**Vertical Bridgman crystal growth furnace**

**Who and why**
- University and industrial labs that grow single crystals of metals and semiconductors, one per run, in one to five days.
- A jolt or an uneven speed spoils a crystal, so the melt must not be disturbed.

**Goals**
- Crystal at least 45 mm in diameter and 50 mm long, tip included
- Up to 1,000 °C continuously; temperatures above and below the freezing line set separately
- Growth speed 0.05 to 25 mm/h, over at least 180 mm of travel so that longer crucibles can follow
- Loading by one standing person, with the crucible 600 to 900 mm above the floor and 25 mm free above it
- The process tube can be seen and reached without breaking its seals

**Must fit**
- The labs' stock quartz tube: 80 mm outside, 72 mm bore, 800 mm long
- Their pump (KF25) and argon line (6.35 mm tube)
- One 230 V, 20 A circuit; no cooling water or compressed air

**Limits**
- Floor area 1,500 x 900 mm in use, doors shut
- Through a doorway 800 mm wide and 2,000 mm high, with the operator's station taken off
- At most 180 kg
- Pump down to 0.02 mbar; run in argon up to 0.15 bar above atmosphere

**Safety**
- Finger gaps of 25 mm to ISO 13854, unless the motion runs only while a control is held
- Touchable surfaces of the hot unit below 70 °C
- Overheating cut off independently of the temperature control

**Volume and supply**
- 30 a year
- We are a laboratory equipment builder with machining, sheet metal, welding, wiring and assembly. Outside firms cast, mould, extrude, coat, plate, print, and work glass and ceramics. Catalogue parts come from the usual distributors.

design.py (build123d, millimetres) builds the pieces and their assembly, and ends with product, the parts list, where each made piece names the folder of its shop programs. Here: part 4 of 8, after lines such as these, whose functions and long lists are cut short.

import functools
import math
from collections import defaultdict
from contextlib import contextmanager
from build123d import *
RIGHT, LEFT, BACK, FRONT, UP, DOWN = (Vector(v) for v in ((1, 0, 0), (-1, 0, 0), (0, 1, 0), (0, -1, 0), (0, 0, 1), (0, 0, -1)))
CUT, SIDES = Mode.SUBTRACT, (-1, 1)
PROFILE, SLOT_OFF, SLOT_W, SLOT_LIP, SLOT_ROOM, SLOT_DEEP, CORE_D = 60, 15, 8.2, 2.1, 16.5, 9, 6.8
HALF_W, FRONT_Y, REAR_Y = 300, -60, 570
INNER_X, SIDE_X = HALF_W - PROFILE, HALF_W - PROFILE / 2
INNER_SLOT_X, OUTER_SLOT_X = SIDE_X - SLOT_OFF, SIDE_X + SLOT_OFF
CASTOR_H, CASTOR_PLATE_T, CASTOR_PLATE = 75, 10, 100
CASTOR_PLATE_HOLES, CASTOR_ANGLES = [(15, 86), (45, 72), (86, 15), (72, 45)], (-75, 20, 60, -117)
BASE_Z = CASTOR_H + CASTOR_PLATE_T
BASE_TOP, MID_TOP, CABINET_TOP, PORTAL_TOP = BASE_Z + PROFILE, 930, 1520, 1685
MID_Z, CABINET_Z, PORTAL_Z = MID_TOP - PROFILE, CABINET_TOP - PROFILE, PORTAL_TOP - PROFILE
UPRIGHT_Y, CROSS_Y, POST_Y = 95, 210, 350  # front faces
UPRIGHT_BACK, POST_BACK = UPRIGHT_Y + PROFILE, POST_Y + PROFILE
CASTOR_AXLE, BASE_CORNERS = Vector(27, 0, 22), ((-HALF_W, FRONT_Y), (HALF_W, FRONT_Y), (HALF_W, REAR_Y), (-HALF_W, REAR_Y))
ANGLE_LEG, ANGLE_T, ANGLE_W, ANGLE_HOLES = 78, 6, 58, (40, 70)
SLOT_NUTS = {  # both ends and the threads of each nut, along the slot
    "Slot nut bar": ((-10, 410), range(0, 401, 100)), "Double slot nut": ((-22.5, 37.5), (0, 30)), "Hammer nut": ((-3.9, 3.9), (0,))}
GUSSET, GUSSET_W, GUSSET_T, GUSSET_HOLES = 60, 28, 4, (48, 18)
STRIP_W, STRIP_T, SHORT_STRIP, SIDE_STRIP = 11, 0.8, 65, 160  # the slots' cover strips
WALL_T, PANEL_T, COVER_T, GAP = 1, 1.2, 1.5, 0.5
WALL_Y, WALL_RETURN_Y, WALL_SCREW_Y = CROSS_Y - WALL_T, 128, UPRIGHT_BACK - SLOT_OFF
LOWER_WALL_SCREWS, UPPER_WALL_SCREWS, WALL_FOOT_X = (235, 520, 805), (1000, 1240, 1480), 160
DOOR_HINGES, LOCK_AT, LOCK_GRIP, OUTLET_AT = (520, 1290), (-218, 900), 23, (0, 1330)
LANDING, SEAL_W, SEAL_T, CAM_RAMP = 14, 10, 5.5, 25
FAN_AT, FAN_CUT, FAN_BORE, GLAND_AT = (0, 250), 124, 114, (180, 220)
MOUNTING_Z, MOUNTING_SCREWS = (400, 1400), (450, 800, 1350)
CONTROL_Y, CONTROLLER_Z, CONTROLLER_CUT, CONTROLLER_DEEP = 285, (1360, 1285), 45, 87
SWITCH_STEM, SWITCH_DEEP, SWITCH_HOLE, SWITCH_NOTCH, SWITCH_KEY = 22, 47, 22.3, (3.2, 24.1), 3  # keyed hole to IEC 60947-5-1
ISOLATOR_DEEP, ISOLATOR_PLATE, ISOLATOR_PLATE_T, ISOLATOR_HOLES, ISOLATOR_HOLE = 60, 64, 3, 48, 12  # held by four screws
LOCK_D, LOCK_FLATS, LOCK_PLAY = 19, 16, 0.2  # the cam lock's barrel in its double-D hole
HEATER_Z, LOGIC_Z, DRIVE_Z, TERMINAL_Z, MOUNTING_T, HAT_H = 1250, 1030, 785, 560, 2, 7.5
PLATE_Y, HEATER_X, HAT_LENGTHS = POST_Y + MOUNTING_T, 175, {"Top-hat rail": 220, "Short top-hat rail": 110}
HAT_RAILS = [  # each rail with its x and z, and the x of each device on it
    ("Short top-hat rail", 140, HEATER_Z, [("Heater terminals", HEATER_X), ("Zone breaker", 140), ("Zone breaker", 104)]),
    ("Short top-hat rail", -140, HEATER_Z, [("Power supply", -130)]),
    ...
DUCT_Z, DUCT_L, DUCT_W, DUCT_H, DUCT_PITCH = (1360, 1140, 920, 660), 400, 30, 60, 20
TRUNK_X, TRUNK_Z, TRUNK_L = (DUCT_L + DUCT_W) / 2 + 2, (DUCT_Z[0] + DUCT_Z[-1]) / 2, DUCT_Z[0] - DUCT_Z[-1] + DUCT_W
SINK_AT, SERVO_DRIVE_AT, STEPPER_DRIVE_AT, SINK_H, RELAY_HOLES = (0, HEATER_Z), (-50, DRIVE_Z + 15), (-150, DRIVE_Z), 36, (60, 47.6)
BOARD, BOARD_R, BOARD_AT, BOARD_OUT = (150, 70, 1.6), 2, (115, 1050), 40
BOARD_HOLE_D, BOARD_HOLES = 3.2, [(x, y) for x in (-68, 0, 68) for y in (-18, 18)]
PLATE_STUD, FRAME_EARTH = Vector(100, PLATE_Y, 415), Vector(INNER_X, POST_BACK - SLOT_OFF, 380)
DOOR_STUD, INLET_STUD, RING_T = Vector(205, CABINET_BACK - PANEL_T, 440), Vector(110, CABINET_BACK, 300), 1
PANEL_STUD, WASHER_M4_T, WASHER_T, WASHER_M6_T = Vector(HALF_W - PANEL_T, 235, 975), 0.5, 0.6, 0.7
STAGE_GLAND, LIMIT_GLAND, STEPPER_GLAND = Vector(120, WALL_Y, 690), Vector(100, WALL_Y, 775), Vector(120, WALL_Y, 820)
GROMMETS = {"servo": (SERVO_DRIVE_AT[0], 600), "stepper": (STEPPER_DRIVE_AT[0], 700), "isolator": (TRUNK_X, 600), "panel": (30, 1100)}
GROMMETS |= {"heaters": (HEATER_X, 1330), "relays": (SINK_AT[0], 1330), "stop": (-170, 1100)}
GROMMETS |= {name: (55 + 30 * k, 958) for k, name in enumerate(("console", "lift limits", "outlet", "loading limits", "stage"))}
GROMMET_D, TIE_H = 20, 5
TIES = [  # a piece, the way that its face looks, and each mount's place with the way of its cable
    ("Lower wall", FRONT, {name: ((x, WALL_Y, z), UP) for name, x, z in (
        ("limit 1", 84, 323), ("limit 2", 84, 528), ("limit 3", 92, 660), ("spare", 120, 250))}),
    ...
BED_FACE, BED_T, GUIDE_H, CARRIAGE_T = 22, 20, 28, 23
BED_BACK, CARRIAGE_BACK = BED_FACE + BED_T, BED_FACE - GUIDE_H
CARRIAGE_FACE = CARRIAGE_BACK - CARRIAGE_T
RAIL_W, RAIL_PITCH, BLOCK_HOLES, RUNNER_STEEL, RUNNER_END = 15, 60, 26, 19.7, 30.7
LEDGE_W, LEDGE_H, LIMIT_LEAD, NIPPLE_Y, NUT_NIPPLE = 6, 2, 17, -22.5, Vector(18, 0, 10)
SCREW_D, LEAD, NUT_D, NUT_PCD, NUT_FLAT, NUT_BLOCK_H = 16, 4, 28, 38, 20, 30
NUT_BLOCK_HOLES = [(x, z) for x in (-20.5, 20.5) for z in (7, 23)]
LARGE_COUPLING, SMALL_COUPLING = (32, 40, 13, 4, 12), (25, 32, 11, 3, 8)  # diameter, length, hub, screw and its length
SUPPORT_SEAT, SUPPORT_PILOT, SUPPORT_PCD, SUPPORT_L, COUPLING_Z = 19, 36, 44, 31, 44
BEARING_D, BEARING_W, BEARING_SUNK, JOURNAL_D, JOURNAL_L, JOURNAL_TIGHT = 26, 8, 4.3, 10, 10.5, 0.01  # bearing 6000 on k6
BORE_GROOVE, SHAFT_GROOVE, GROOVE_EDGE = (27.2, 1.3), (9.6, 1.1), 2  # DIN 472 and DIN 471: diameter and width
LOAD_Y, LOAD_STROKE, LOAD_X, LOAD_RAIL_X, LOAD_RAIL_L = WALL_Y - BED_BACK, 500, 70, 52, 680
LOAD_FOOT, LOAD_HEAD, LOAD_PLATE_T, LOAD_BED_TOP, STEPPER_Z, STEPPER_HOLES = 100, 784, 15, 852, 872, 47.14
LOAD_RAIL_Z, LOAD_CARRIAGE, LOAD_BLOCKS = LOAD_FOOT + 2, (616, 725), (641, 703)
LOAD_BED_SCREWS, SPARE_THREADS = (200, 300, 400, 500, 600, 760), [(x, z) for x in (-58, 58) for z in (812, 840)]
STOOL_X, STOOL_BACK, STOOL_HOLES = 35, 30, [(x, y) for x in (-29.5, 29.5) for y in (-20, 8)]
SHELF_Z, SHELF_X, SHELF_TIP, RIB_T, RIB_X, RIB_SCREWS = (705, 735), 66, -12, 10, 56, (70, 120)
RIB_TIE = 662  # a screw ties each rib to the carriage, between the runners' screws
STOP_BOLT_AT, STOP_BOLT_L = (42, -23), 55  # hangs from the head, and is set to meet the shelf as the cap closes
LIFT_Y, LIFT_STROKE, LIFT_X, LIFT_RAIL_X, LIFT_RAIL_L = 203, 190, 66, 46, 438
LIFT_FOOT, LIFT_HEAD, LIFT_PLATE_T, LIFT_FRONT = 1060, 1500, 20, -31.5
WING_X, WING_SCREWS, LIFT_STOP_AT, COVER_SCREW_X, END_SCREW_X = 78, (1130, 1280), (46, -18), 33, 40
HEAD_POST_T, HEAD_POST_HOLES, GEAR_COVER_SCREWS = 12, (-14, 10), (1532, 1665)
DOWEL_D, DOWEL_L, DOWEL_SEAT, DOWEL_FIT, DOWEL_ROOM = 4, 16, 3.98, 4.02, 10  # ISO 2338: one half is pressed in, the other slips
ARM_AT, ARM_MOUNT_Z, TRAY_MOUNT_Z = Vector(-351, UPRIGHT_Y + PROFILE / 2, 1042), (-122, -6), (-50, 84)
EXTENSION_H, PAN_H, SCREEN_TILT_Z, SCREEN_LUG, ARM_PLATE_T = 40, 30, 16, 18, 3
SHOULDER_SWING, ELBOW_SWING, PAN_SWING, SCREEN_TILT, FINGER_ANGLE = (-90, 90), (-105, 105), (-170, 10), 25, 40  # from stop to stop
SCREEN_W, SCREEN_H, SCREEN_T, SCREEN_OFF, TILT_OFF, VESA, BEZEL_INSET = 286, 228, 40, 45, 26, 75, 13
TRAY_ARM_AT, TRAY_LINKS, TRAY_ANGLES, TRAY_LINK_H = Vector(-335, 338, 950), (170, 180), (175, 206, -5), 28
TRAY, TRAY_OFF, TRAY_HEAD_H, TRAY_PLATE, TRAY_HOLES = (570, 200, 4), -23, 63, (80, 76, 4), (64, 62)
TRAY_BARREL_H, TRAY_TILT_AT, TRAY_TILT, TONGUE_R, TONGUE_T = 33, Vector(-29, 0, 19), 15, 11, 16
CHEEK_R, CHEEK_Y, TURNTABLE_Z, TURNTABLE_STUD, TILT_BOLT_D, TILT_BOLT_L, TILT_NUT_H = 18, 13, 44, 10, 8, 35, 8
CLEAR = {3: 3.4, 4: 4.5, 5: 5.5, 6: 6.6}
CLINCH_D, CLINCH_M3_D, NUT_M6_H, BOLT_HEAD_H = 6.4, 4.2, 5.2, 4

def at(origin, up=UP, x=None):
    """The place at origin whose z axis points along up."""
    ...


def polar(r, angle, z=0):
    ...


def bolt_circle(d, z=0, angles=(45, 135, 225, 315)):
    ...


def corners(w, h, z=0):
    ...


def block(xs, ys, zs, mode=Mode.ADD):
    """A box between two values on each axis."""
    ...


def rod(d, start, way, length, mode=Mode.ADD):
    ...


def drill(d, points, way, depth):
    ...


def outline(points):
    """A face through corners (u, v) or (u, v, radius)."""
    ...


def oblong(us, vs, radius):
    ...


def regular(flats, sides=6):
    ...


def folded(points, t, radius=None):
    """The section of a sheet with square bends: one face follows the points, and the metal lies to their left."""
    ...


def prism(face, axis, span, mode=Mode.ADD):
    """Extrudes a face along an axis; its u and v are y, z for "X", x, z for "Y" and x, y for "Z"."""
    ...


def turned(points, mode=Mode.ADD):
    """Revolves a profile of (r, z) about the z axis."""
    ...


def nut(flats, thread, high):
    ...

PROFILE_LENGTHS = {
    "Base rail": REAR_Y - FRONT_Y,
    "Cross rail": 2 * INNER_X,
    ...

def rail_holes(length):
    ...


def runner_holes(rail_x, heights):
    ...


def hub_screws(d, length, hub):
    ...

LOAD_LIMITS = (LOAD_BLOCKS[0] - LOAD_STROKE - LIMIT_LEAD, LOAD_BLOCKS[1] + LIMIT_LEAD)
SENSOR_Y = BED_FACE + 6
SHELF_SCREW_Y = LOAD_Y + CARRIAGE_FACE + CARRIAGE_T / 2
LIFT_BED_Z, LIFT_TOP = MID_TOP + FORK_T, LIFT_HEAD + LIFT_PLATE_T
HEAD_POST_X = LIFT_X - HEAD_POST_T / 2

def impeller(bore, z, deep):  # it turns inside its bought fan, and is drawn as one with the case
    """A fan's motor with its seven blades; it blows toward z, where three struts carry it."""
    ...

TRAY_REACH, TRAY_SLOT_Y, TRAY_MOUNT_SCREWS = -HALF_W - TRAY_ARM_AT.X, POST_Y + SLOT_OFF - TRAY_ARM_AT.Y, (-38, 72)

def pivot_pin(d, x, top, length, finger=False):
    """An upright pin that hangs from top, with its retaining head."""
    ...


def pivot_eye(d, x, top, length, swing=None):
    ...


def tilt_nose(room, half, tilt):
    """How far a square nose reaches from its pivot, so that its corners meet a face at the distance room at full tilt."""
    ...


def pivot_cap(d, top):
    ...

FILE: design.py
def make_pan_knuckle():
    half = SCREEN_LUG / 2
    nose = TILT_OFF + tilt_nose(SCREEN_OFF - TILT_OFF - ARM_PLATE_T, half, SCREEN_TILT)
    with BuildPart() as knuckle:
        rod(26, (0, 0, 0), UP, PAN_H)
        pivot_pin(12, 0, 0, 32, finger=True)
        block((-half, half), (-nose, 0), (SCREEN_TILT_Z - half, SCREEN_TILT_Z + half))  # lug of the tilt joint
        rod(8, (-15, -TILT_OFF, SCREEN_TILT_Z), RIGHT, 30)
    return knuckle.part


def make_arm_plate():  # VESA 75
    back = TILT_OFF - SCREEN_OFF
    with BuildPart() as plate:
        prism(oblong((-47, 47), (-47, 47), 8), "Y", (back, back + ARM_PLATE_T))
        for s in SIDES:
            prism(outline([(back, -10), (10, -10, 8), (10, 10, 8), (back, 10)]), "X", sorted((s * (SCREEN_LUG / 2 + 0.05), s * 14)))
        drill(8.06, [(-15, 0, 0)], RIGHT, 30)
        drill(CLEAR[4], [(p.X, back, p.Y) for p in corners(VESA, VESA)], BACK, ARM_PLATE_T)
    return plate.part


def make_panel_computer():
    """Its back lies on z = 0."""
    with BuildPart() as computer:
        prism(oblong((10 - SCREEN_W / 2, SCREEN_W / 2 - 10), (10 - SCREEN_H / 2, SCREEN_H / 2 - 10), 8), "Z", (0, SCREEN_T - 14))
        prism(oblong((-SCREEN_W / 2, SCREEN_W / 2), (-SCREEN_H / 2, SCREEN_H / 2), 9), "Z", (SCREEN_T - 14, SCREEN_T))
        fillet(computer.edges().group_by(Axis.Z)[-1], 4)
        for z, wide, high in ((SCREEN_T, 246, 188), (SCREEN_T - 4, 226, 168)):  # the bezel slopes to the glass
            with BuildSketch(Plane.XY.offset(z)):
                Rectangle(wide, high)
        loft(mode=CUT)
        for p in corners(SCREEN_W - 2 * BEZEL_INSET, SCREEN_H - 2 * BEZEL_INSET, SCREEN_T):  # the bezel's sunk screws
            drill(9, [p], DOWN, 3)
            rod(7, p + DOWN * 3, UP, 2.2)
            drill(2.5, [p], DOWN, 2.5)
        drill(4, corners(VESA, VESA), UP, 8)
    return computer.part


def make_touch_screen():
    with BuildPart() as screen:
        block((-113, 113), (-84, 84), (SCREEN_T - 4, SCREEN_T - 3))
    return screen.part


def make_tray_mount():
    with BuildPart() as mount:
        prism(oblong((-18, 42), TRAY_MOUNT_Z, 8), "X", (TRAY_REACH - 6, TRAY_REACH))
        block((TRAY_REACH - 3, TRAY_REACH), (-14, 16), (-42, 76), CUT)  # cored back
        rod(24, (0, 0, -30), UP, 30)
        block((0, TRAY_REACH - 6), (-8, 8), (-30, -1))
        pivot_eye(12, 0, 0, 25)
        drill(CLEAR[6], [(TRAY_REACH, TRAY_SLOT_Y, z) for z in TRAY_MOUNT_SCREWS], LEFT, 6)
    return mount.part


def tray_link(length):
    with BuildPart() as link:
        for x in (0, length):
            rod(24, (x, 0, 0), UP, TRAY_LINK_H)
        block((0, length), (-6, 6), (1, TRAY_LINK_H - 1))
        pivot_pin(12, 0, 0, 25)
        pivot_cap(21, TRAY_LINK_H)
        pivot_eye(12, length, TRAY_LINK_H, 25)
    return link.part


def make_inner_tray_link():
    return tray_link(TRAY_LINKS[0])


def make_outer_tray_link():
    return tray_link(TRAY_LINKS[1])


def make_tray_head():
    """The barrel on the outer link, with the tongue that the tilt clamp grips."""
    (x, _, z), r = TRAY_TILT_AT, TONGUE_R
    nose = z + tilt_nose(CHEEK_R, r, TRAY_TILT)
    with BuildPart() as head:
        rod(22, (0, 0, 0), UP, TRAY_BARREL_H)
        pivot_pin(12, 0, 0, 25)
        pivot_cap(19, TRAY_BARREL_H)
        prism(outline([(0, 3), (0, z + r), (x + r, z + r, 2), (x + r, nose), (x - r, nose), (x - r, 3, r)]), "Y", (-TONGUE_T / 2, TONGUE_T / 2))
        drill(TILT_BOLT_D + 0.06, [TRAY_TILT_AT + FRONT * CHEEK_Y], BACK, 2 * CHEEK_Y)
    return head.part


def make_tilt_clamp():
    """A fork whose cheeks the bolt draws onto the tongue; the tray's plate turns on its headed stud."""
    (x, _, z), r, heel = TRAY_TILT_AT, CHEEK_R, TRAY_OFF + 7
    side = [(x - r, z - r, 14), (x + r, z - r, 14), (x + r, z + 8), (heel, z + r), (heel, TURNTABLE_Z), (x - r, TURNTABLE_Z, 8)]
    with BuildPart() as clamp:
        prism(outline(side), "Y", (-CHEEK_Y, CHEEK_Y))
        for cheek in (0, -1):
            fillet(clamp.edges().group_by(Axis.Y)[cheek], 1.5)
        block((x - r, x + r), (-TONGUE_T / 2, TONGUE_T / 2), (z - r, z + r), CUT)
        drill(TILT_BOLT_D + 0.06, [TRAY_TILT_AT + FRONT * CHEEK_Y], BACK, 2 * CHEEK_Y)
        rod(TURNTABLE_STUD, (TRAY_OFF, 0, TURNTABLE_Z), UP, TURNTABLE_STUD)
        rod(TURNTABLE_STUD + 8, (TRAY_OFF, 0, TURNTABLE_Z + TURNTABLE_STUD), UP, 3)
    return clamp.part


def make_tilt_bolt():
    with BuildPart() as bolt:
        rod(17, (0, 0, 0), UP, 1.5)
        prism(regular(13), "Z", (1.5, 6.5))
        rod(TILT_BOLT_D, (0, 0, 0), DOWN, TILT_BOLT_L)
    return bolt.part


def make_tilt_nut():  # self-locking
    return nut(13, TILT_BOLT_D, TILT_NUT_H)


def make_tray_plate():
    """It flares from its seat on the tilt clamp to the tray's four screws."""
    (wide, deep, thick), top = TRAY_PLATE, TRAY_HEAD_H - TURNTABLE_Z
    with BuildPart() as plate:
        turned([(0, 0), (20, 0), (22, 5, 6), (34, top - thick), (0, top - thick)])
        prism(oblong((-wide / 2, wide / 2), (-deep / 2, deep / 2), 6), "Z", (top - thick, top))
        drill(TURNTABLE_STUD + 0.06, [(0, 0, 0)], UP, top)
        drill(44, [(0, 0, TURNTABLE_STUD - 0.05)], UP, top)  # cored
        drill(CLEAR[4], corners(*TRAY_HOLES, top), DOWN, thick)
    return plate.part


def make_tray():
    with BuildPart() as tray:
        prism(oblong((-TRAY[0] / 2, TRAY[0] / 2), (-TRAY[1] / 2, TRAY[1] / 2), 5), "Z", (0, TRAY[2]))
        drill(4, corners(*TRAY_HOLES), UP, TRAY[2])
    return tray.part


def make_keyboard():
    with BuildPart() as keyboard:
        prism(oblong((-140, 140), (-60, 60), 5), "Z", (1, 14))
        for foot in corners(250, 96):
            rod(12, foot, UP, 1)
        with BuildSketch(Plane.XY.offset(14)):
            with Locations((0, 9.5)), GridLocations(19, 19, 14, 5):
                Rectangle(16, 16)
            with Locations((-85.5, -47.5), (85.5, -47.5)), GridLocations(19, 19, 5, 1):
                Rectangle(16, 16)
            with Locations((0, -47.5)):
                Rectangle(73, 16)
        extrude(amount=4)
    return keyboard.part


def make_mouse():
    with BuildPart() as mouse:
        for z, x, long, wide in ((0, 0, 48, 27), (7, 0, 52, 30), (15, -2, 46, 26), (21, -4, 31, 18), (24, -5, 10, 6)):
            with BuildSketch(Plane((x, 0, z))):
                Ellipse(long, wide)
        loft()
        block((8, 55), (-0.4, 0.4), (14, 25), CUT)  # the seam between its buttons
        rod(16, (27, -2.5, 15), BACK, 5)  # the wheel
    return mouse.part


# ---------------------------------------------------------------- Electrics

SINK_SCREWS = [(SINK_AT[0] + p.X, SINK_AT[1] + p.Y) for p in corners(134, 80)]
SERVO_DRIVE_SCREWS = [(SERVO_DRIVE_AT[0], SERVO_DRIVE_AT[1] + s * 78) for s in SIDES]
STEPPER_DRIVE_SCREWS = [(STEPPER_DRIVE_AT[0], STEPPER_DRIVE_AT[1] + s * 55) for s in SIDES]
RAIL_CASES = {  # wide, high, deep, shoulder, nose
    "Breaker": (35, 85, 68, 44, 45), "Zone breaker": (35, 85, 68, 44, 45), "Control breaker": (35, 85, 68, 44, 45),
    "Contactor": (44.5, 85, 97, 70, 45), "Drive contactor": (44.5, 77, 86, 62, 45), "Mains filter": (30, 90, 70, 44, 70),
    "Power supply": (60, 125, 113, 100, 90), "Logic controller": (110, 100, 70, 55, 60), "Analogue module": (45, 100, 70, 55, 60),
    "Safety relay": (36, 100, 115, 90, 60), "Trip relay": (22.5, 100, 115, 90, 60),
}
TERMINAL_W, TERMINAL_WAYS = 6.2, {"Supply terminals": 3, "Earth terminals": 6, "Heater terminals": 5, "Control terminals": 6}
RAIL_CASES |= {piece: (ways * TERMINAL_W, 47.7, 42, 30, 24) for piece, ways in TERMINAL_WAYS.items()}


def fixings(length):
    """Where a rail or duct is screwed down, from its middle."""
    inset = 15 if length < 300 else 75
    return [k * (length / 2 - inset) for k in ((-1, 0, 1) if length > 500 else SIDES)]

HAT_SCREWS = [(x + u, z) for rail, x, z, _ in HAT_RAILS for u in fixings(HAT_LENGTHS[rail])]
DUCT_SCREWS = [(u, z) for z in DUCT_Z for u in fixings(DUCT_L)] + [(s * TRUNK_X, TRUNK_Z + u) for s in SIDES for u in fixings(TRUNK_L)]
BOARD_SCREWS = [(BOARD_AT[0] - x, BOARD_AT[1] + y) for x, y in BOARD_HOLES]


def make_mounting_plate():
    holes = HAT_SCREWS + DUCT_SCREWS + SINK_SCREWS + SERVO_DRIVE_SCREWS + STEPPER_DRIVE_SCREWS
    with BuildPart() as plate:
        prism(folded([(-INNER_X, 28), (-INNER_X, 0), (INNER_X, 0), (INNER_X, 28)], MOUNTING_T), "Z", (0, MOUNTING_Z[1] - MOUNTING_Z[0]))
        drill(CLEAR[6], [(-INNER_X, SLOT_OFF, z - MOUNTING_Z[0]) for z in MOUNTING_SCREWS], RIGHT, 2 * INNER_X)
        for d, places in ((4, holes), (CLEAR[3], BOARD_SCREWS), (5, [(PLATE_STUD.X, PLATE_STUD.Z)]), (GROMMET_D, GROMMETS.values())):
            drill(d, [(x, 0, z - MOUNTING_Z[0]) for x, z in places], BACK, MOUNTING_T)
    return plate.part


def top_hat_rail(length):  # EN 60715, 35 x 7.5
    half = [(13.5, 0), (13.5, HAT_H - 1), (17.5, HAT_H - 1), (17.5, HAT_H), (12.5, HAT_H), (12.5, 1)]
    with BuildPart() as rail:
        prism(outline(half + [(-y, z) for y, z in half[::-1]]), "X", (-length / 2, length / 2))
        drill(CLEAR[4], [(x, 0) for x in fixings(length)], UP, 1)
    return rail.part


def make_top_hat_rail():
    return top_hat_rail(HAT_LENGTHS["Top-hat rail"])


def make_short_top_hat_rail():
    return top_hat_rail(HAT_LENGTHS["Short top-hat rail"])


def duct(length):
    w = DUCT_W / 2
    half = [(w, 0), (w, DUCT_H - 5), (w - 0.5, DUCT_H - 5), (w - 0.5, DUCT_H - 2), (w, DUCT_H - 2), (w, DUCT_H), (w - 1.5, DUCT_H), (w - 1.5, 2)]
    prism(outline(half + [(-y, z) for y, z in half[::-1]]), "X", (-length / 2, length / 2))
    drill(CLEAR[4], [(x, 0) for x in fixings(length)], UP, 2)


def make_wire_duct():
    with BuildPart() as piece:
        duct(DUCT_L)
        with Locations((0, 0, DUCT_H)), GridLocations(DUCT_PITCH, 0, DUCT_L // DUCT_PITCH, 1):
            Box(12, DUCT_W, 2 * (DUCT_H - 12), mode=CUT)
    return piece.part


def make_trunk_duct():
    with BuildPart() as piece:
        duct(TRUNK_L)
        with Locations(*[(z - TRUNK_Z, 0, DUCT_H) for z in DUCT_Z]):  # open to the cross ducts
            Box(DUCT_W, DUCT_W, 2 * (DUCT_H - 2), mode=CUT)
    return piece.part


def duct_lid(length):
    w = DUCT_W / 2
    half = [(w + 1, 1.2), (w + 1, -4.5), (w, -4.5), (w - 0.5, -2), (w, -2), (w, 0)]
    with BuildPart() as lid:
        prism(outline(half + [(-y, z) for y, z in half[::-1]]), "X", (-length / 2, length / 2))
    return lid.part


def make_duct_lid():
    return duct_lid(DUCT_L)


def make_trunk_lid():
    return duct_lid(TRUNK_L)


def rail_device(piece):
    """A case that clips on a 35 mm top-hat rail, whose face is z = 0."""
    wide, high, deep, shoulder, nose = RAIL_CASES[piece]
    with BuildPart() as case:
        block((-wide / 2, wide / 2), (-high / 2, high / 2), (-5.5, shoulder))
        block((-wide / 2, wide / 2), (-nose / 2, nose / 2), (0, deep))
        block((-wide, wide), (-16.9, 16.9), (-5.5, 0), CUT)
        block((-wide, wide), (-17.6, 17.6), (-1.1, 0), CUT)
        ways = TERMINAL_WAYS.get(piece, max(2, int(wide // 14)))
        with Locations((0, 0, shoulder)), GridLocations(wide / ways, (high + nose) / 2, ways, 2):
            Cylinder(min(3.5, 0.35 * wide / ways), 10, mode=CUT)  # the clamps' screws
        if "breaker" in piece.lower():
            block((3 - wide / 2, wide / 2 - 3), (2, 8), (deep, deep + 8))
    return case.part


def make_breaker():
    return rail_device("Breaker")


def make_zone_breaker():
    return rail_device("Zone breaker")


def make_control_breaker():
    return rail_device("Control breaker")


def make_contactor():
    return rail_device("Contactor")


def make_drive_contactor():
    return rail_device("Drive contactor")


def make_mains_filter():
    return rail_device("Mains filter")


def make_power_supply():
    return rail_device("Power supply")


def make_logic_controller():
    return rail_device("Logic controller")


def make_analogue_module():
    return rail_device("Analogue module")


def make_safety_relay():
    return rail_device("Safety relay")


def make_trip_relay():
    return rail_device("Trip relay")


def make_supply_terminals():
    return rail_device("Supply terminals")


def make_earth_terminals():
    return rail_device("Earth terminals")


def make_heater_terminals():
    return rail_device("Heater terminals")


def make_control_terminals():
    return rail_device("Control terminals")


def make_interface_board():
    with BuildPart() as board:
        with BuildSketch():
            RectangleRounded(*BOARD[:2], BOARD_R)
        extrude(amount=BOARD[2])
        drill(BOARD_HOLE_D, BOARD_HOLES, UP, BOARD[2])
    return board.part


def make_board_standoff():
    return nut(5.5, 3, BOARD_OUT)


def make_heat_sink():
    """Fins stand between the mounting plate and the face that takes both relays; each relay loses 10 W."""
    root = SINK_H - 6
    fins = [p for x in range(48, 0, -12) for p in ((x + 1.7, root, 1.5), (x + 1, 5, 0.9), (x - 1, 5, 0.9), (x - 1.7, root, 1.5))]
    half = [(60, SINK_H, 1), (60, 3, 1), (74, 3, 1), (74, 0, 1), (57, 0, 1), (57, root, 1.5), *fins, (1.7, root, 1.5), (1, 5, 0.9)]
    with BuildPart() as sink:
        prism(outline(half + [(-x, *rest) for x, *rest in half[::-1]]), "Y", (-55, 55))
        drill(CLEAR[4], corners(134, 80), UP, 3)
        drill(4, corners(*RELAY_HOLES, SINK_H), DOWN, 6)
    return sink.part


def make_solid_state_relay():
    with BuildPart() as relay:
        block((-22.5, 22.5), (-30, 30), (0, 23))
        for s in SIDES:
            block((-5.5, 5.5), (s * 18, s * 30), (3, 23), CUT)
        with Locations(*corners(28, 48, 23)):
            Box(12, 12, 12, mode=CUT)  # terminals
        drill(CLEAR[4], [(0, s * 23.8) for s in SIDES], UP, 3)
    return relay.part


def drive_case(wide, high, deep, pitch):
    with BuildPart() as case:
        block((-wide / 2, wide / 2), (-high / 2, high / 2), (0, 3))
        block((-wide / 2, wide / 2), (6 - pitch / 2, pitch / 2 - 6), (3, deep))
        drill(5, [(0, s * pitch / 2) for s in SIDES], UP, 3)
    return case.part


def make_servo_drive():
    return drive_case(40, 168, 135, 156)


def make_stepper_drive():
    return drive_case(34, 118, 76, 110)


def make_temperature_controller():
    with BuildPart() as case:
        prism(oblong((-24, 24), (-24, 24), 2), "Z", (0, 8))
        block((-19, 19), (-6, 19), (7.5, 8), CUT)
        with Locations((0, -15, 8)), GridLocations(10, 0, 4, 1):
            Cylinder(3, 2)
        block((-22.4, 22.4), (-22.4, 22.4), (-CONTROLLER_DEEP, 0))
    return case.part


def make_controller_clamp():
    with BuildPart() as clamp:
        block((-26, 26), (-26, 26), (-PANEL_T - 10, -PANEL_T))
        block((-22.4, 22.4), (-22.4, 22.4), (-20, 0), CUT)
    return clamp.part


SWITCH_GUIDE = [(14, 12), (9.05, 12), (9.05, 10), (10.05, 10), (10.05, 2)]  # the collar that holds a head or a knob


def panel_switch(collar):
    """A body with its key for a 22 mm hole; the groove in its stem takes the catch of the contacts, and the slot their rib."""
    stem = [(0, -SWITCH_STEM), (9.5, -SWITCH_STEM), (10.4, 3 - SWITCH_STEM), (9.7, 3 - SWITCH_STEM), (9.7, -13), (11, -13), (11, 0)]
    with BuildPart() as body:
        turned([*stem, (collar / 2, 0), (collar / 2, 2), (14, 2), *SWITCH_GUIDE, (0, 2)])
        block((-SWITCH_KEY / 2, SWITCH_KEY / 2), (0, SWITCH_NOTCH[1] - SWITCH_HOLE / 2 - 0.2), (0.1 - PANEL_T, 0))
        block((-SWITCH_KEY / 2, SWITCH_KEY / 2), (-11, 11), (-SWITCH_STEM, -13), CUT)
    return body.part


def contact_case(wide, high, span):
    prism(oblong((-wide / 2, wide / 2), (-high / 2, high / 2), 2), "Z", span)
    for s in SIDES:  # the clamps' screws
        drill(6, [(s * wide / 2, v * high / 4, span[0] + 7) for v in SIDES], LEFT * s, 4)


def contacts():
    with BuildPart() as case:
        contact_case(30, 40, (-SWITCH_DEEP, -13))
        turned([(0, -SWITCH_STEM), (10.5, -SWITCH_STEM), (10.5, 3 - SWITCH_STEM), (10, 3 - SWITCH_STEM), (10, -13), (0, -13)], CUT)
        block((0.1 - SWITCH_KEY / 2, SWITCH_KEY / 2 - 0.1), (-11, 11), (-SWITCH_STEM, -15))
    return case.part


def make_opening_contacts():
    return contacts()


def make_closing_contacts():
    return contacts()


def isolator_plate(span, hole):
    half = ISOLATOR_PLATE / 2
    prism(oblong((-half, half), (-half, half), 4), "Z", span)
    drill(hole, corners(ISOLATOR_HOLES, ISOLATOR_HOLES, span[0]), UP, span[1] - span[0])


def make_isolator_contacts():  # the knob's square shaft turns a cam inside, which is left out
    with BuildPart() as case:
        isolator_plate((-10, -PANEL_T), 4)
        contact_case(42, 56, (-ISOLATOR_DEEP, -10))
        drill(9, [(0, 0, 0)], DOWN, SWITCH_STEM + 1)
    return case.part


def make_stop_button_body():
    return panel_switch(60)


def make_stop_button_head():
    with BuildPart() as head:
        turned([(0, 6), (10, 6), (10, 10), (9, 10), (9, 24), (20, 24), (20, 37, 7), (0, 39)])
    return head.part


def make_isolator_body():
    with BuildPart() as body:
        isolator_plate((0, ISOLATOR_PLATE_T), CLEAR[4])
        Hole(14)
        turned([(ISOLATOR_HOLE / 2, 0), (14, 0), *SWITCH_GUIDE, (ISOLATOR_HOLE / 2, 2)])
    return body.part


def switch_knob(d, grip):
    turned([(0, 2), (10, 2), (10, 9.95), (9, 9.95), (9, 12.2), (d / 2, 12.2), (d / 2, 18), (0, 18)])
    prism(oblong((-5, 5), (-grip / 2, grip / 2), 4), "Z", (18, 32))


def make_isolator_knob():
    with BuildPart() as knob:
        switch_knob(36, 44)
        block((-3, 3), (-3, 3), (-SWITCH_STEM, 2))
    return knob.part


def make_jog_switch_body():
    return panel_switch(30)


def make_jog_switch_knob():
    with BuildPart() as knob:
        switch_knob(26, 28)
    return knob.part


def make_reset_button_body():
    return panel_switch(30)


def make_reset_button_head():
    with BuildPart() as head:
        turned([(0, 6), (10, 6), (10, 10), (9, 10), (9, 17, 1), (0, 17)])
    return head.part


def make_switch_nut():
    return nut(28, 22, 6)


def grille(deep):
    with BuildPart() as piece:
        prism(oblong((-74, 74), (-74, 74), 5), "Z", (0, 6))
        with Locations((0, 0, 6)), GridLocations(0, 12, 1, 10):
            Box(120, 6, 8, mode=CUT)
        block((0.1 - FAN_CUT / 2, FAN_CUT / 2 - 0.1), (0.1 - FAN_CUT / 2, FAN_CUT / 2 - 0.1), (-deep, 0))
        drill(FAN_BORE, [(0, 0, -deep)], UP, deep + 3)
        for s in SIDES:  # barbs behind the sheet
            prism(outline([(s * (FAN_CUT / 2 - 1), -PANEL_T), (s * (FAN_CUT / 2 + 0.6), -PANEL_T), (s * (FAN_CUT / 2 - 1), -10)]), "Y", (-15, 15))
    return piece.part


def make_filter_fan():
    deep = 85
    with BuildPart() as fan:
        add(grille(deep))
        impeller(FAN_BORE, -deep, 38)
    return fan.part


def make_outlet_filter():
    return grille(24)


def cable_gland(size, bore):
    with BuildPart() as gland:
        turned([(0, -9), (size / 2, -9), (size / 2, 6), (size / 2 + 1.5, 8), (size / 2 + 1.5, size + 6, 4), (0, size + 6)])
        prism(regular(size + 4), "Z", (0, 5))
        Hole(bore / 2)
    return gland.part


def make_gland_m20():
    return cable_gland(20, 11.5)


def make_reducing_gland_m20():
    return cable_gland(20, 9.6)


def make_reducing_gland_m16():
    return cable_gland(16, 6.8)


def make_wide_gland_m16():
    return cable_gland(16, 7.9)


def make_gland_m16():
    return cable_gland(16, 6.5)


def make_gland_nut_m20():
    return nut(26, 20, 6)


def make_gland_nut_m16():
    return nut(22, 16, 5)


def make_grommet():
    r = GROMMET_D / 2
    with BuildPart() as grommet:
        turned([(7.5, -2.5, 1), (r + 3, -2.5, 1), (r + 3, 0), (r, 0), (r, MOUNTING_T), (r + 3, MOUNTING_T), (r + 3, MOUNTING_T + 2.5, 1), (7.5, MOUNTING_T + 2.5, 1)])
    return grommet.part


def make_tie_mount():
    with BuildPart() as mount:
        prism(oblong((-10, 10), (-10, 10), 2), "Z", (0, 2))
        block((-4.5, 4.5), (-3, 3), (2, TIE_H))
        block((-2.2, 2.2), (-3, 3), (2, TIE_H - 1.2), CUT)
    return mount.part


def make_lock_body():
    with BuildPart() as body:
        turned([(6.03, -20), (LOCK_D / 2, -20), (LOCK_D / 2, 0), (11.5, 0), (10.5, 3), (6.03, 3)])
        for s in SIDES:
            block((s * LOCK_FLATS / 2, s * LOCK_D), (-LOCK_D, LOCK_D), (-20, 0), CUT)
    return body.part


def make_lock_plug():
    with BuildPart() as plug:
        turned([(0, -LOCK_GRIP), (8, -LOCK_GRIP), (8, -20.05), (6, -20.05), (6, 3.05), (8, 3.05), (8, 5), (0, 5)])
        block((-4, 4), (-0.6, 0.6), (-5, 5), CUT)
        block((-3, 3), (-3, 3), (-LOCK_GRIP - 1.8, -LOCK_GRIP))  # the square that turns the cam
        drill(4, [(0, 0, -LOCK_GRIP - 1.8)], UP, 10)
    return plug.part


def make_lock_nut():
    return nut(23, LOCK_D, 4)


def make_lock_cam():
    t, top, way = 2, Vector(9.5, -LOCK_GRIP), polar(1, -CAM_RAMP)
    tip, under = top + way * 9.5, top + (-t * math.tan(math.radians(CAM_RAMP / 2)), -t)
    half = [(top.X, top.Y, 2 * t), tuple(tip)[:2], tuple(tip + way.cross(UP) * t)[:2], (under.X, under.Y, t)]
    with BuildPart() as cam:
        blade = [(-8, 14, 5), (10, 14, 5), (26, 8), (36, 8)]
        prism(outline(blade + [(x, -y, *rest) for x, y, *rest in blade[::-1]]), "Z", (-LOCK_GRIP - t, -LOCK_GRIP))
        prism(outline(half + [(-y, *rest) for y, *rest in half[::-1]]), "X", (28, 42))  # ramps draw the door onto its seal
        block((-3.05, 3.05), (-3.05, 3.05), (-LOCK_GRIP - t, -LOCK_GRIP), CUT)
    return cam.part


# ---------------------------------------------------------------- Fitting

PLACES, BODIES, JOINS, ORDER, BARS = defaultdict(list), defaultdict(list), [], [], []
STEPS, CARRIER, DATUM = [ORDER], ["frame"], [Location()]  # the open list of steps, body and datum


def point(p):
    return (DATUM[-1] * Location(Vector(p))).position


def direction(way):
    return point(way) - point((0, 0, 0))


def xyz(v):
    return [round(c, 4) + 0 for c in Vector(v)]


@contextmanager
def pushed(stack, item):
    stack.append(item)
    yield item
    stack.pop()


def moving(body):
    return pushed(CARRIER, body)


def datum(place):
    return pushed(DATUM, DATUM[-1] * place)


def copy(piece, place=Location(), body=None):
    """Records one more copy of a piece, and returns its name."""
    PLACES[piece].append(DATUM[-1] * place)
    name = f"{piece}-{len(PLACES[piece])}"
    BODIES[body or CARRIER[-1]].append(name)
    return name


def step(names, way=UP, travel=80, path=None, **more):
    if path:
        more["path"] = [xyz(direction(move)) for move in path]
    elif STEPS[-1] and "in_place" not in more:
        more |= {"from": xyz(direction(way)), "travel": travel}
    STEPS[-1].append({"put": names, **more})
    return names


def put(piece, place=Location(), way=UP, travel=80, **more):
    return step([copy(piece, place)], way, travel, **more)[0]


def put_all(piece, places, way=UP, travel=80):
    return step([copy(piece, place) for place in places], way, travel)


def unit(parts, place=Location(), way=UP, travel=80, **more):
    """A bought unit: its pieces share one place, and a part given as (piece, body) moves."""
    return step([copy(part, place) if isinstance(part, str) else copy(part[0], place, part[1]) for part in parts], way, travel, **more)


@contextmanager
def group(name, way=UP, travel=80, **more):
    with pushed(STEPS, []) as steps:
        yield
    STEPS[-1].append({"group": name, "steps": steps})
    step(["@" + name], way, travel, **more)


def join(kind, host, *names):
    JOINS.extend([name, host, kind] for name in names)


def screws(kind, d, length, points, out, clear=10, then=()):
    """Screws whose heads bear at the points and look along out; they come in by the moves in then."""
    names = [copy(f"{kind} M{d}x{length}", at(p, out)) for p in points]
    return step(names, out, length + clear, then and [out * (length + clear), *then])


def cap_screws(d, length, points, out):
    return screws("Cap screw", d, length, points, out)


def button_screws(d, length, points, out):
    return screws("Button screw", d, length, points, out)


def bar(piece, start, along, way=UP):
    """A profile, with its hammer nuts slid in from the end."""
    with group(f"{piece.lower()} {len(PLACES[piece]) + 1}", way):
        name = put(piece, at(start, along))
        BARS.append((Plane(start, z_dir=along), PROFILE_LENGTHS[piece], step([], along, PROFILE_LENGTHS[piece] + 10)))
    return name


def in_profile(p, long):
    return max(abs(p.X), abs(p.Y)) < PROFILE / 2 and 0 < p.Z < long


def hammer_nuts(points, out):
    """Nuts in the slots under points on the profiles' faces; screws in a row share the longest nut that has their pitch."""
    seats, normal = [point(Vector(p) - out * SLOT_LIP) for p in points], direction(out)
    for plane, long, nuts in BARS:
        free = [seat for seat in seats if in_profile(plane.to_local_coords(seat), long)]
        while free:
            rows = [(piece, way, [free[0] + way * x for x in threads]) for piece, (_, threads) in SLOT_NUTS.items() for way in (plane.z_dir, -plane.z_dir)]
            piece, way, row = next(entry for entry in rows if all(seat in free for seat in entry[2]))
            nuts.append(copy(piece, DATUM[-1].inverse() * at(row[0], normal, way)))
            free = [seat for seat in free if seat not in row]


def slot_screws(kind, length, points, out, grip, **way):
    """M6 screws through a grip into hammer nuts."""
    hammer_nuts(points, out)
    screws(kind, 6, length, [Vector(p) + out * grip for p in points], out, **way)


def earthed_screws(points, out, then=()):
    """A coated panel's slot screws; the first has a toothed washer, which bites through the coat and earths the panel."""
    put("Toothed washer M6", at(Vector(points[0]) + out * PANEL_T, out), out, 20, path=then and [out * 20, *then])
    slot_screws("Button screw", 8, points[:1], out, PANEL_T + WASHER_M6_T, then=then)
    slot_screws("Button screw", 8, points[1:], out, PANEL_T, then=then)


def earthed_lid_screws(points):
    """The same for a coated cap or cover of the furnace."""
    first, *others = map(Vector, points)
    put("Toothed washer", Location(first), travel=20)
    button_screws(5, 10, [first + UP * WASHER_T, *others], UP)


def angle_bracket(corner, a, b):
    with datum(at(corner, a.cross(b), a)):
        put("Angle bracket", way=(RIGHT + BACK).normalized(), travel=30)
        for leg, out in ((RIGHT, BACK), (BACK, RIGHT)):
            slot_screws("Button screw", 12, [leg * u + UP * s * SLOT_OFF for u in ANGLE_HOLES for s in SIDES], out, ANGLE_T)


def gusset(corner, a, b):
    with datum(at(corner, a.cross(b), a)):
        put("Gusset", way=(RIGHT + BACK).normalized(), travel=30)
        for leg, out in ((RIGHT, BACK), (BACK, RIGHT)):
            slot_screws("Cap screw", 10, [leg * u for u in GUSSET_HOLES], out, GUSSET_T, clear=GUSSET)


def end_cap(host, end, out):
    join("press", host, put("End cap", at(end, out), out, 20))


def slot_covers(host, out, *spans, slots=SIDES):
    """Strips in the slots of a profile's face: all along it, or between distances from its start."""
    piece, k = host.rsplit("-", 1)
    axis = PLACES[piece][int(k) - 1].z_axis
    for start, stop in spans or [(0, PROFILE_LENGTHS[piece])]:
        middle = axis.position + axis.direction * start + out * PROFILE / 2
        places = [at(middle + out.cross(axis.direction) * s * SLOT_OFF, out, axis.direction) for s in slots]
        join("snap", host, *put_all(f"Slot cover {stop - start:.0f}", places, out, 20))


def fit_gland(size, seat, out, sheet, kind="Gland"):
    put(f"{kind} M{size}", at(seat, out), out, 40)
    put(f"Gland nut M{size}", at(seat - out * sheet, -out), -out, 40)


def fit_tie_mounts(piece):
    for _, out, mounts in (face for face in TIES if face[0] == piece):
        join("glue", f"{piece}-1", *put_all("Tie mount", [at(p, out, way) for p, way in mounts.values()], out, 30))


def fit_earth_stud(sheet, seat, out, t):
    join("press", sheet, put("Earth stud", at(seat - out * t, out), -out, 20))
    put("Toothed washer", at(seat, out), out, 14)
    put("Nut M5", at(seat + out * (WASHER_T + RING_T), out), out, 14)


def cross_rail(y, z, way=UP):
    return bar("Cross rail", (-INNER_X, y + PROFILE / 2, z + PROFILE / 2), RIGHT, way)


def fit_base():
    z = BASE_Z + PROFILE / 2
    for s in SIDES:
        rail = bar("Base rail", (s * SIDE_X, FRONT_Y, z), BACK, RIGHT * s)
        end_cap(rail, (s * SIDE_X, FRONT_Y, z), FRONT)
        end_cap(rail, (s * SIDE_X, REAR_Y, z), BACK)
        if s < 0:
            for y in (FRONT_Y, CROSS_Y, REAR_Y - PROFILE):
                cross_rail(y, BASE_Z)
    for s in SIDES:
        angle_bracket((s * INNER_X, CROSS_Y, z), FRONT, LEFT * s)
    for k, corner in enumerate(BASE_CORNERS):
        with datum(Pos(*corner) * Rot(Z=90 * k)):
            put("Castor plate", Pos(Z=CASTOR_H), DOWN, 30)
            slot_screws("Cap screw", 10, [(x, y, BASE_Z) for x, y in CASTOR_PLATE_HOLES], DOWN, CASTOR_PLATE_T - 6)
            stem = Pos(PROFILE / 2, PROFILE / 2)
            swivel = stem * Rot(Z=CASTOR_ANGLES[k] - 90 * k)
            housing = [copy(f"Castor {part}", swivel, f"castor {k + 1}") for part in ("body", "foot", "thumb wheel")]
            step([copy("Castor top", stem), *housing, copy("Castor wheel", swivel, f"wheel {k + 1}")], DOWN, 30)


def fit_frame():
    half, slide_rail = PROFILE / 2, LIFT_Y + BED_BACK
    for s in SIDES:
        x, slot = s * SIDE_X, s * INNER_SLOT_X
        end_cap(bar("Upright", (x, UPRIGHT_Y + half, BASE_TOP), UP), (x, UPRIGHT_Y + half, PORTAL_TOP), UP)
        angle_bracket((x, UPRIGHT_Y, BASE_TOP), FRONT, UP)
        bar("Cabinet post", (x, POST_Y + half, BASE_TOP), UP)
        gusset((slot, POST_Y, BASE_TOP), FRONT, UP)
        bar("Middle side rail", (x, UPRIGHT_BACK, MID_Z + half), BACK, RIGHT * s)
        gusset((slot, UPRIGHT_BACK, MID_Z), BACK, DOWN)
        gusset((slot, POST_Y, MID_Z), FRONT, DOWN)
        end_cap(bar("Top side rail", (x, UPRIGHT_BACK, CABINET_Z + half), BACK), (x, REAR_Y, CABINET_Z + half), BACK)
        angle_bracket((x, UPRIGHT_BACK, CABINET_TOP), BACK, UP)
        gusset((slot, POST_Y, CABINET_Z), FRONT, DOWN)
    bar("Spine", (0, CROSS_Y + half, BASE_TOP), UP)
    cross_rail(CROSS_Y, MID_Z)
    cross_rail(slide_rail, CABINET_Z)
    cross_rail(REAR_Y - PROFILE, CABINET_Z)
    for s in SIDES:
        angle_bracket((s * INNER_X, CROSS_Y, MID_Z + half), FRONT, LEFT * s)
        gusset((s * half, CROSS_Y + SLOT_OFF, BASE_TOP), RIGHT * s, UP)
        gusset((s * half, CROSS_Y + SLOT_OFF, MID_Z), RIGHT * s, DOWN)
        for z in (CABINET_Z + SLOT_OFF, CABINET_TOP - SLOT_OFF):
            gusset((s * INNER_X, slide_rail + PROFILE, z), BACK, LEFT * s)
        gusset((s * INNER_X, REAR_Y - PROFILE, CABINET_Z + SLOT_OFF), FRONT, LEFT * s)


def fit_slot_covers():
    def beside(piece, mount, span):
        return (0, mount.Z + span[0] - BASE_TOP), (mount.Z + span[1] - BASE_TOP, PROFILE_LENGTHS[piece])

    for k, out in enumerate((LEFT, RIGHT), 1):
        slot_covers(f"Top side rail-{k}", out)
        slot_covers(f"Base rail-{k}", out)
        slot_covers(f"Base rail-{k}", UP, (0, SHORT_STRIP))
        slot_covers(f"Upright-{k}", FRONT, (ANGLE_LEG, PROFILE_LENGTHS["Upright"]))
    slot_covers("Upright-1", LEFT, *beside("Upright", ARM_AT, ARM_MOUNT_Z))
    slot_covers("Upright-2", RIGHT)
    for piece, spans in (("Cabinet post", beside("Cabinet post", TRAY_ARM_AT, TRAY_MOUNT_Z)), ("Middle side rail", [(0, SIDE_STRIP)])):
        slot_covers(f"{piece}-1", LEFT, *spans, slots=[-1])  # the tray's mount lies over this slot
        slot_covers(f"{piece}-1", LEFT, slots=[1])
        slot_covers(f"{piece}-2", RIGHT)
    slot_covers("Cross rail-1", FRONT)
    for z in (BASE_Z, MID_Z):
        slot_covers(name_at("Cross rail", (-INNER_X, CROSS_Y, z)), FRONT, (ANGLE_LEG, 2 * INNER_X - ANGLE_LEG))


def fit_walls():
    put("Lower wall", Pos(0, CROSS_Y, BASE_TOP), FRONT, 300)
    fit_gland(20, STAGE_GLAND, FRONT, WALL_T)
    fit_gland(16, LIMIT_GLAND, FRONT, WALL_T, "Wide gland")
    fit_gland(16, STEPPER_GLAND, FRONT, WALL_T)
    fit_tie_mounts("Lower wall")
    for s, wall in zip(SIDES, ("Left wall", "Right wall")):
        put(wall, Pos(0, CROSS_Y, MID_TOP), FRONT, 300)
        slot_screws("Button screw", 8, [(s * INNER_X, WALL_SCREW_Y, z) for z in LOWER_WALL_SCREWS + UPPER_WALL_SCREWS], LEFT * s, WALL_T)
        slot_screws("Button screw", 8, [(s * WALL_FOOT_X, CROSS_Y + SLOT_OFF, MID_TOP)], UP, WALL_T)
        fit_tie_mounts(wall)
    slot_covers("Cross rail-1", UP)  # the lower wall has slid in over this rail


def fit_guides(slide, body, rail_x, rail_z, rail_l, runners):
    put_all(f"{slide} rail", [Pos(s * rail_x, BED_FACE, rail_z) for s in SIDES], FRONT)
    cap_screws(4, 16, [(s * rail_x, BED_FACE - 9.7, rail_z + z) for s in SIDES for z in rail_holes(rail_l)], FRONT)
    with moving(body):
        for z, way in zip(runners, (DOWN, UP)):
            put_all(f"{slide} runner", [Pos(s * rail_x, BED_FACE, z) for s in SIDES], UP, rail_l)
            put_all("Runner nipple", [at(way * RUNNER_END + (s * rail_x, BED_FACE + NIPPLE_Y, z), way) for s in SIDES], way, 15)


def fit_feed_screw(slide, body, foot_top, nut_z, head_z, head_t):
    """The screw with its nut, both bearings and the head plate; returns the screw's name and its coupling's place."""
    rotor, shoulder = f"{slide.lower()} screw", head_z + head_t - SUPPORT_SEAT
    floor = foot_top - BEARING_SUNK - BEARING_W
    _, inner = unit(["End bearing outer", ("End bearing inner", rotor)], Pos(Z=floor))
    put("Bore circlip", Pos(Z=foot_top - GROOVE_EDGE - BORE_GROOVE[1]), UP, 20)
    with group(rotor, UP, head_z - foot_top + 150), moving(body):
        screw, _ = step([copy(f"{slide} screw", Pos(Z=shoulder), rotor), copy(f"{slide} nut", Pos(Z=nut_z + NUT_BLOCK_H))])
        put("Nut block", Pos(Z=nut_z), DOWN, nut_z - foot_top + 60)
        cap_screws(5, 20, bolt_circle(NUT_PCD, nut_z + NUT_BLOCK_H + 10), UP)
    join("press", screw, inner)
    with moving(rotor):
        put("Shaft circlip", at((0, 0, floor), DOWN), DOWN, 20)
    put(f"{slide} head", Pos(Z=head_z))
    cap_screws(6, 25, [(s * END_SCREW_X, BED_BACK - 7, head_z + head_t / 2) for s in SIDES], BACK)
    unit(["Fixed bearing housing", ("Fixed bearing inner", rotor)], Pos(Z=shoulder))
    cap_screws(4, 20, bolt_circle(SUPPORT_PCD, head_z + head_t + 10), UP)
    with moving(rotor):
        put("Bearing lock nut", Pos(Z=shoulder + SUPPORT_L))
    return screw, Pos(Z=shoulder + COUPLING_Z)


def fit_coupling(piece, size, place, body, *shafts):
    with group(piece.lower()), datum(place), moving(body):
        join("clamp", put(piece), *shafts)
        cap_screws(*size[3:], hub_screws(*size[:3]), RIGHT)


def fit_carriage_screws(rail_x, runners, nut_z):
    cap_screws(4, 20, [(x, CARRIAGE_FACE + 7, v) for x, v in runner_holes(rail_x, runners)], FRONT)
    cap_screws(5, 12, [(x, CARRIAGE_FACE + 5, nut_z + v) for x, v in NUT_BLOCK_HOLES], FRONT)


def fit_limit_sensors(x, heights, out):
    for z in heights:
        with datum(at((x, SENSOR_Y, z), out, FRONT)):
            put("Limit sensor", travel=30)
            button_screws(4, 16, [(-2, s * 5, 8) for s in SIDES], UP)


def fit_loading_stage():
    foot = LOAD_FOOT - LOAD_PLATE_T
    with datum(Pos(Y=LOAD_Y)):
        with group("loading slide", path=[FRONT * 100, UP * 80, FRONT * 200]):
            put("Loading bed", Pos(Z=LOAD_FOOT))
            fit_guides("Loading", "stage", LOAD_RAIL_X, LOAD_RAIL_Z, LOAD_RAIL_L, LOAD_BLOCKS)
            put("Loading foot", Pos(Z=foot), DOWN)
            cap_screws(6, 20, [(s * END_SCREW_X, BED_FACE + BED_T / 2, foot + 7) for s in SIDES], DOWN)
            join("glue", "Loading foot-1", put("Loading buffer", Pos(Z=LOAD_FOOT)))
            screw, end = fit_feed_screw("Loading", "stage", LOAD_FOOT, LOAD_CARRIAGE[0], LOAD_HEAD, LOAD_PLATE_T)
            with moving("stage"):
                put("Nut nipple", Location(NUT_NIPPLE + UP * (LOAD_CARRIAGE[0] + NUT_BLOCK_H)), UP, 20)
            fit_coupling("Stepper coupling", LARGE_COUPLING, end * Rot(Z=-90), "loading screw", screw, "Stepper shaft-1")
            put("Stepper stool", Pos(Z=LOAD_HEAD + LOAD_PLATE_T))
            cap_screws(5, 20, [(x, y, LOAD_HEAD + 5) for x, y in STOOL_HOLES], DOWN)
            unit(["Stepper case", ("Stepper shaft", "loading screw")], at((0, 0, STEPPER_Z), DOWN, RIGHT))
            cap_screws(4, 12, corners(STEPPER_HOLES, STEPPER_HOLES, STEPPER_Z + 5), UP)
            with group("stop bolt", DOWN, 30):
                put(f"Hexagon bolt M6x{STOP_BOLT_L}", at((*STOP_BOLT_AT, SHELF_Z[1] + BOLT_HEAD_H), DOWN, RIGHT))
                put("Nut M6", at((*STOP_BOLT_AT, LOAD_HEAD), DOWN, RIGHT), UP, 30)
            with moving("stage"):
                with group("ribbed carriage", FRONT):
                    put("Loading carriage", Pos(Z=LOAD_CARRIAGE[0]))
                    put_all("Shelf rib", [Pos(s * RIB_X, -LOAD_Y, SHELF_Z[0]) for s in SIDES], FRONT)
                    cap_screws(5, 30, [(s * RIB_X, CARRIAGE_BACK - 6, RIB_TIE) for s in SIDES], BACK)
                fit_carriage_screws(LOAD_RAIL_X, LOAD_BLOCKS, LOAD_CARRIAGE[0])
            fit_limit_sensors(LOAD_X, LOAD_LIMITS, RIGHT)
        slot_screws("Cap screw", 20, [(s * SLOT_OFF, BED_BACK + WALL_T, z) for s in SIDES for z in LOAD_BED_SCREWS], FRONT, BED_T - 8 + WALL_T)
    with moving("stage"):
        put("Shelf", Pos(Z=SHELF_Z[0]), FRONT, 250)
        cap_screws(6, 16, [(s * LOAD_RAIL_X, SHELF_SCREW_Y, SHELF_Z[1] - 6) for s in SIDES], UP)
        cap_screws(5, 35, [(s * RIB_X, y, SHELF_Z[1] - 6) for s in SIDES for y in RIB_SCREWS], UP)


def fit_dowelled(piece, place, dowels):
    """A piece with its dowels, each given by its seat's mouth and the way that it stands out."""
    with group(f"{piece.lower()} {len(PLACES[piece]) + 1}"), datum(place):
        join("press", put(piece), *(put("Dowel", Location(DOWN * DOWEL_L / 2 + mouth), out, 20) for mouth, out in dowels))


def fit_gear_cover():
    with datum(at((0, LIFT_FRONT, LIFT_TOP), FRONT, RIGHT)):
        put("Gear cover", travel=250)
        button_screws(4, 8, [(s * HEAD_POST_X, z - LIFT_TOP, COVER_T) for s in SIDES for z in GEAR_COVER_SCREWS], UP)
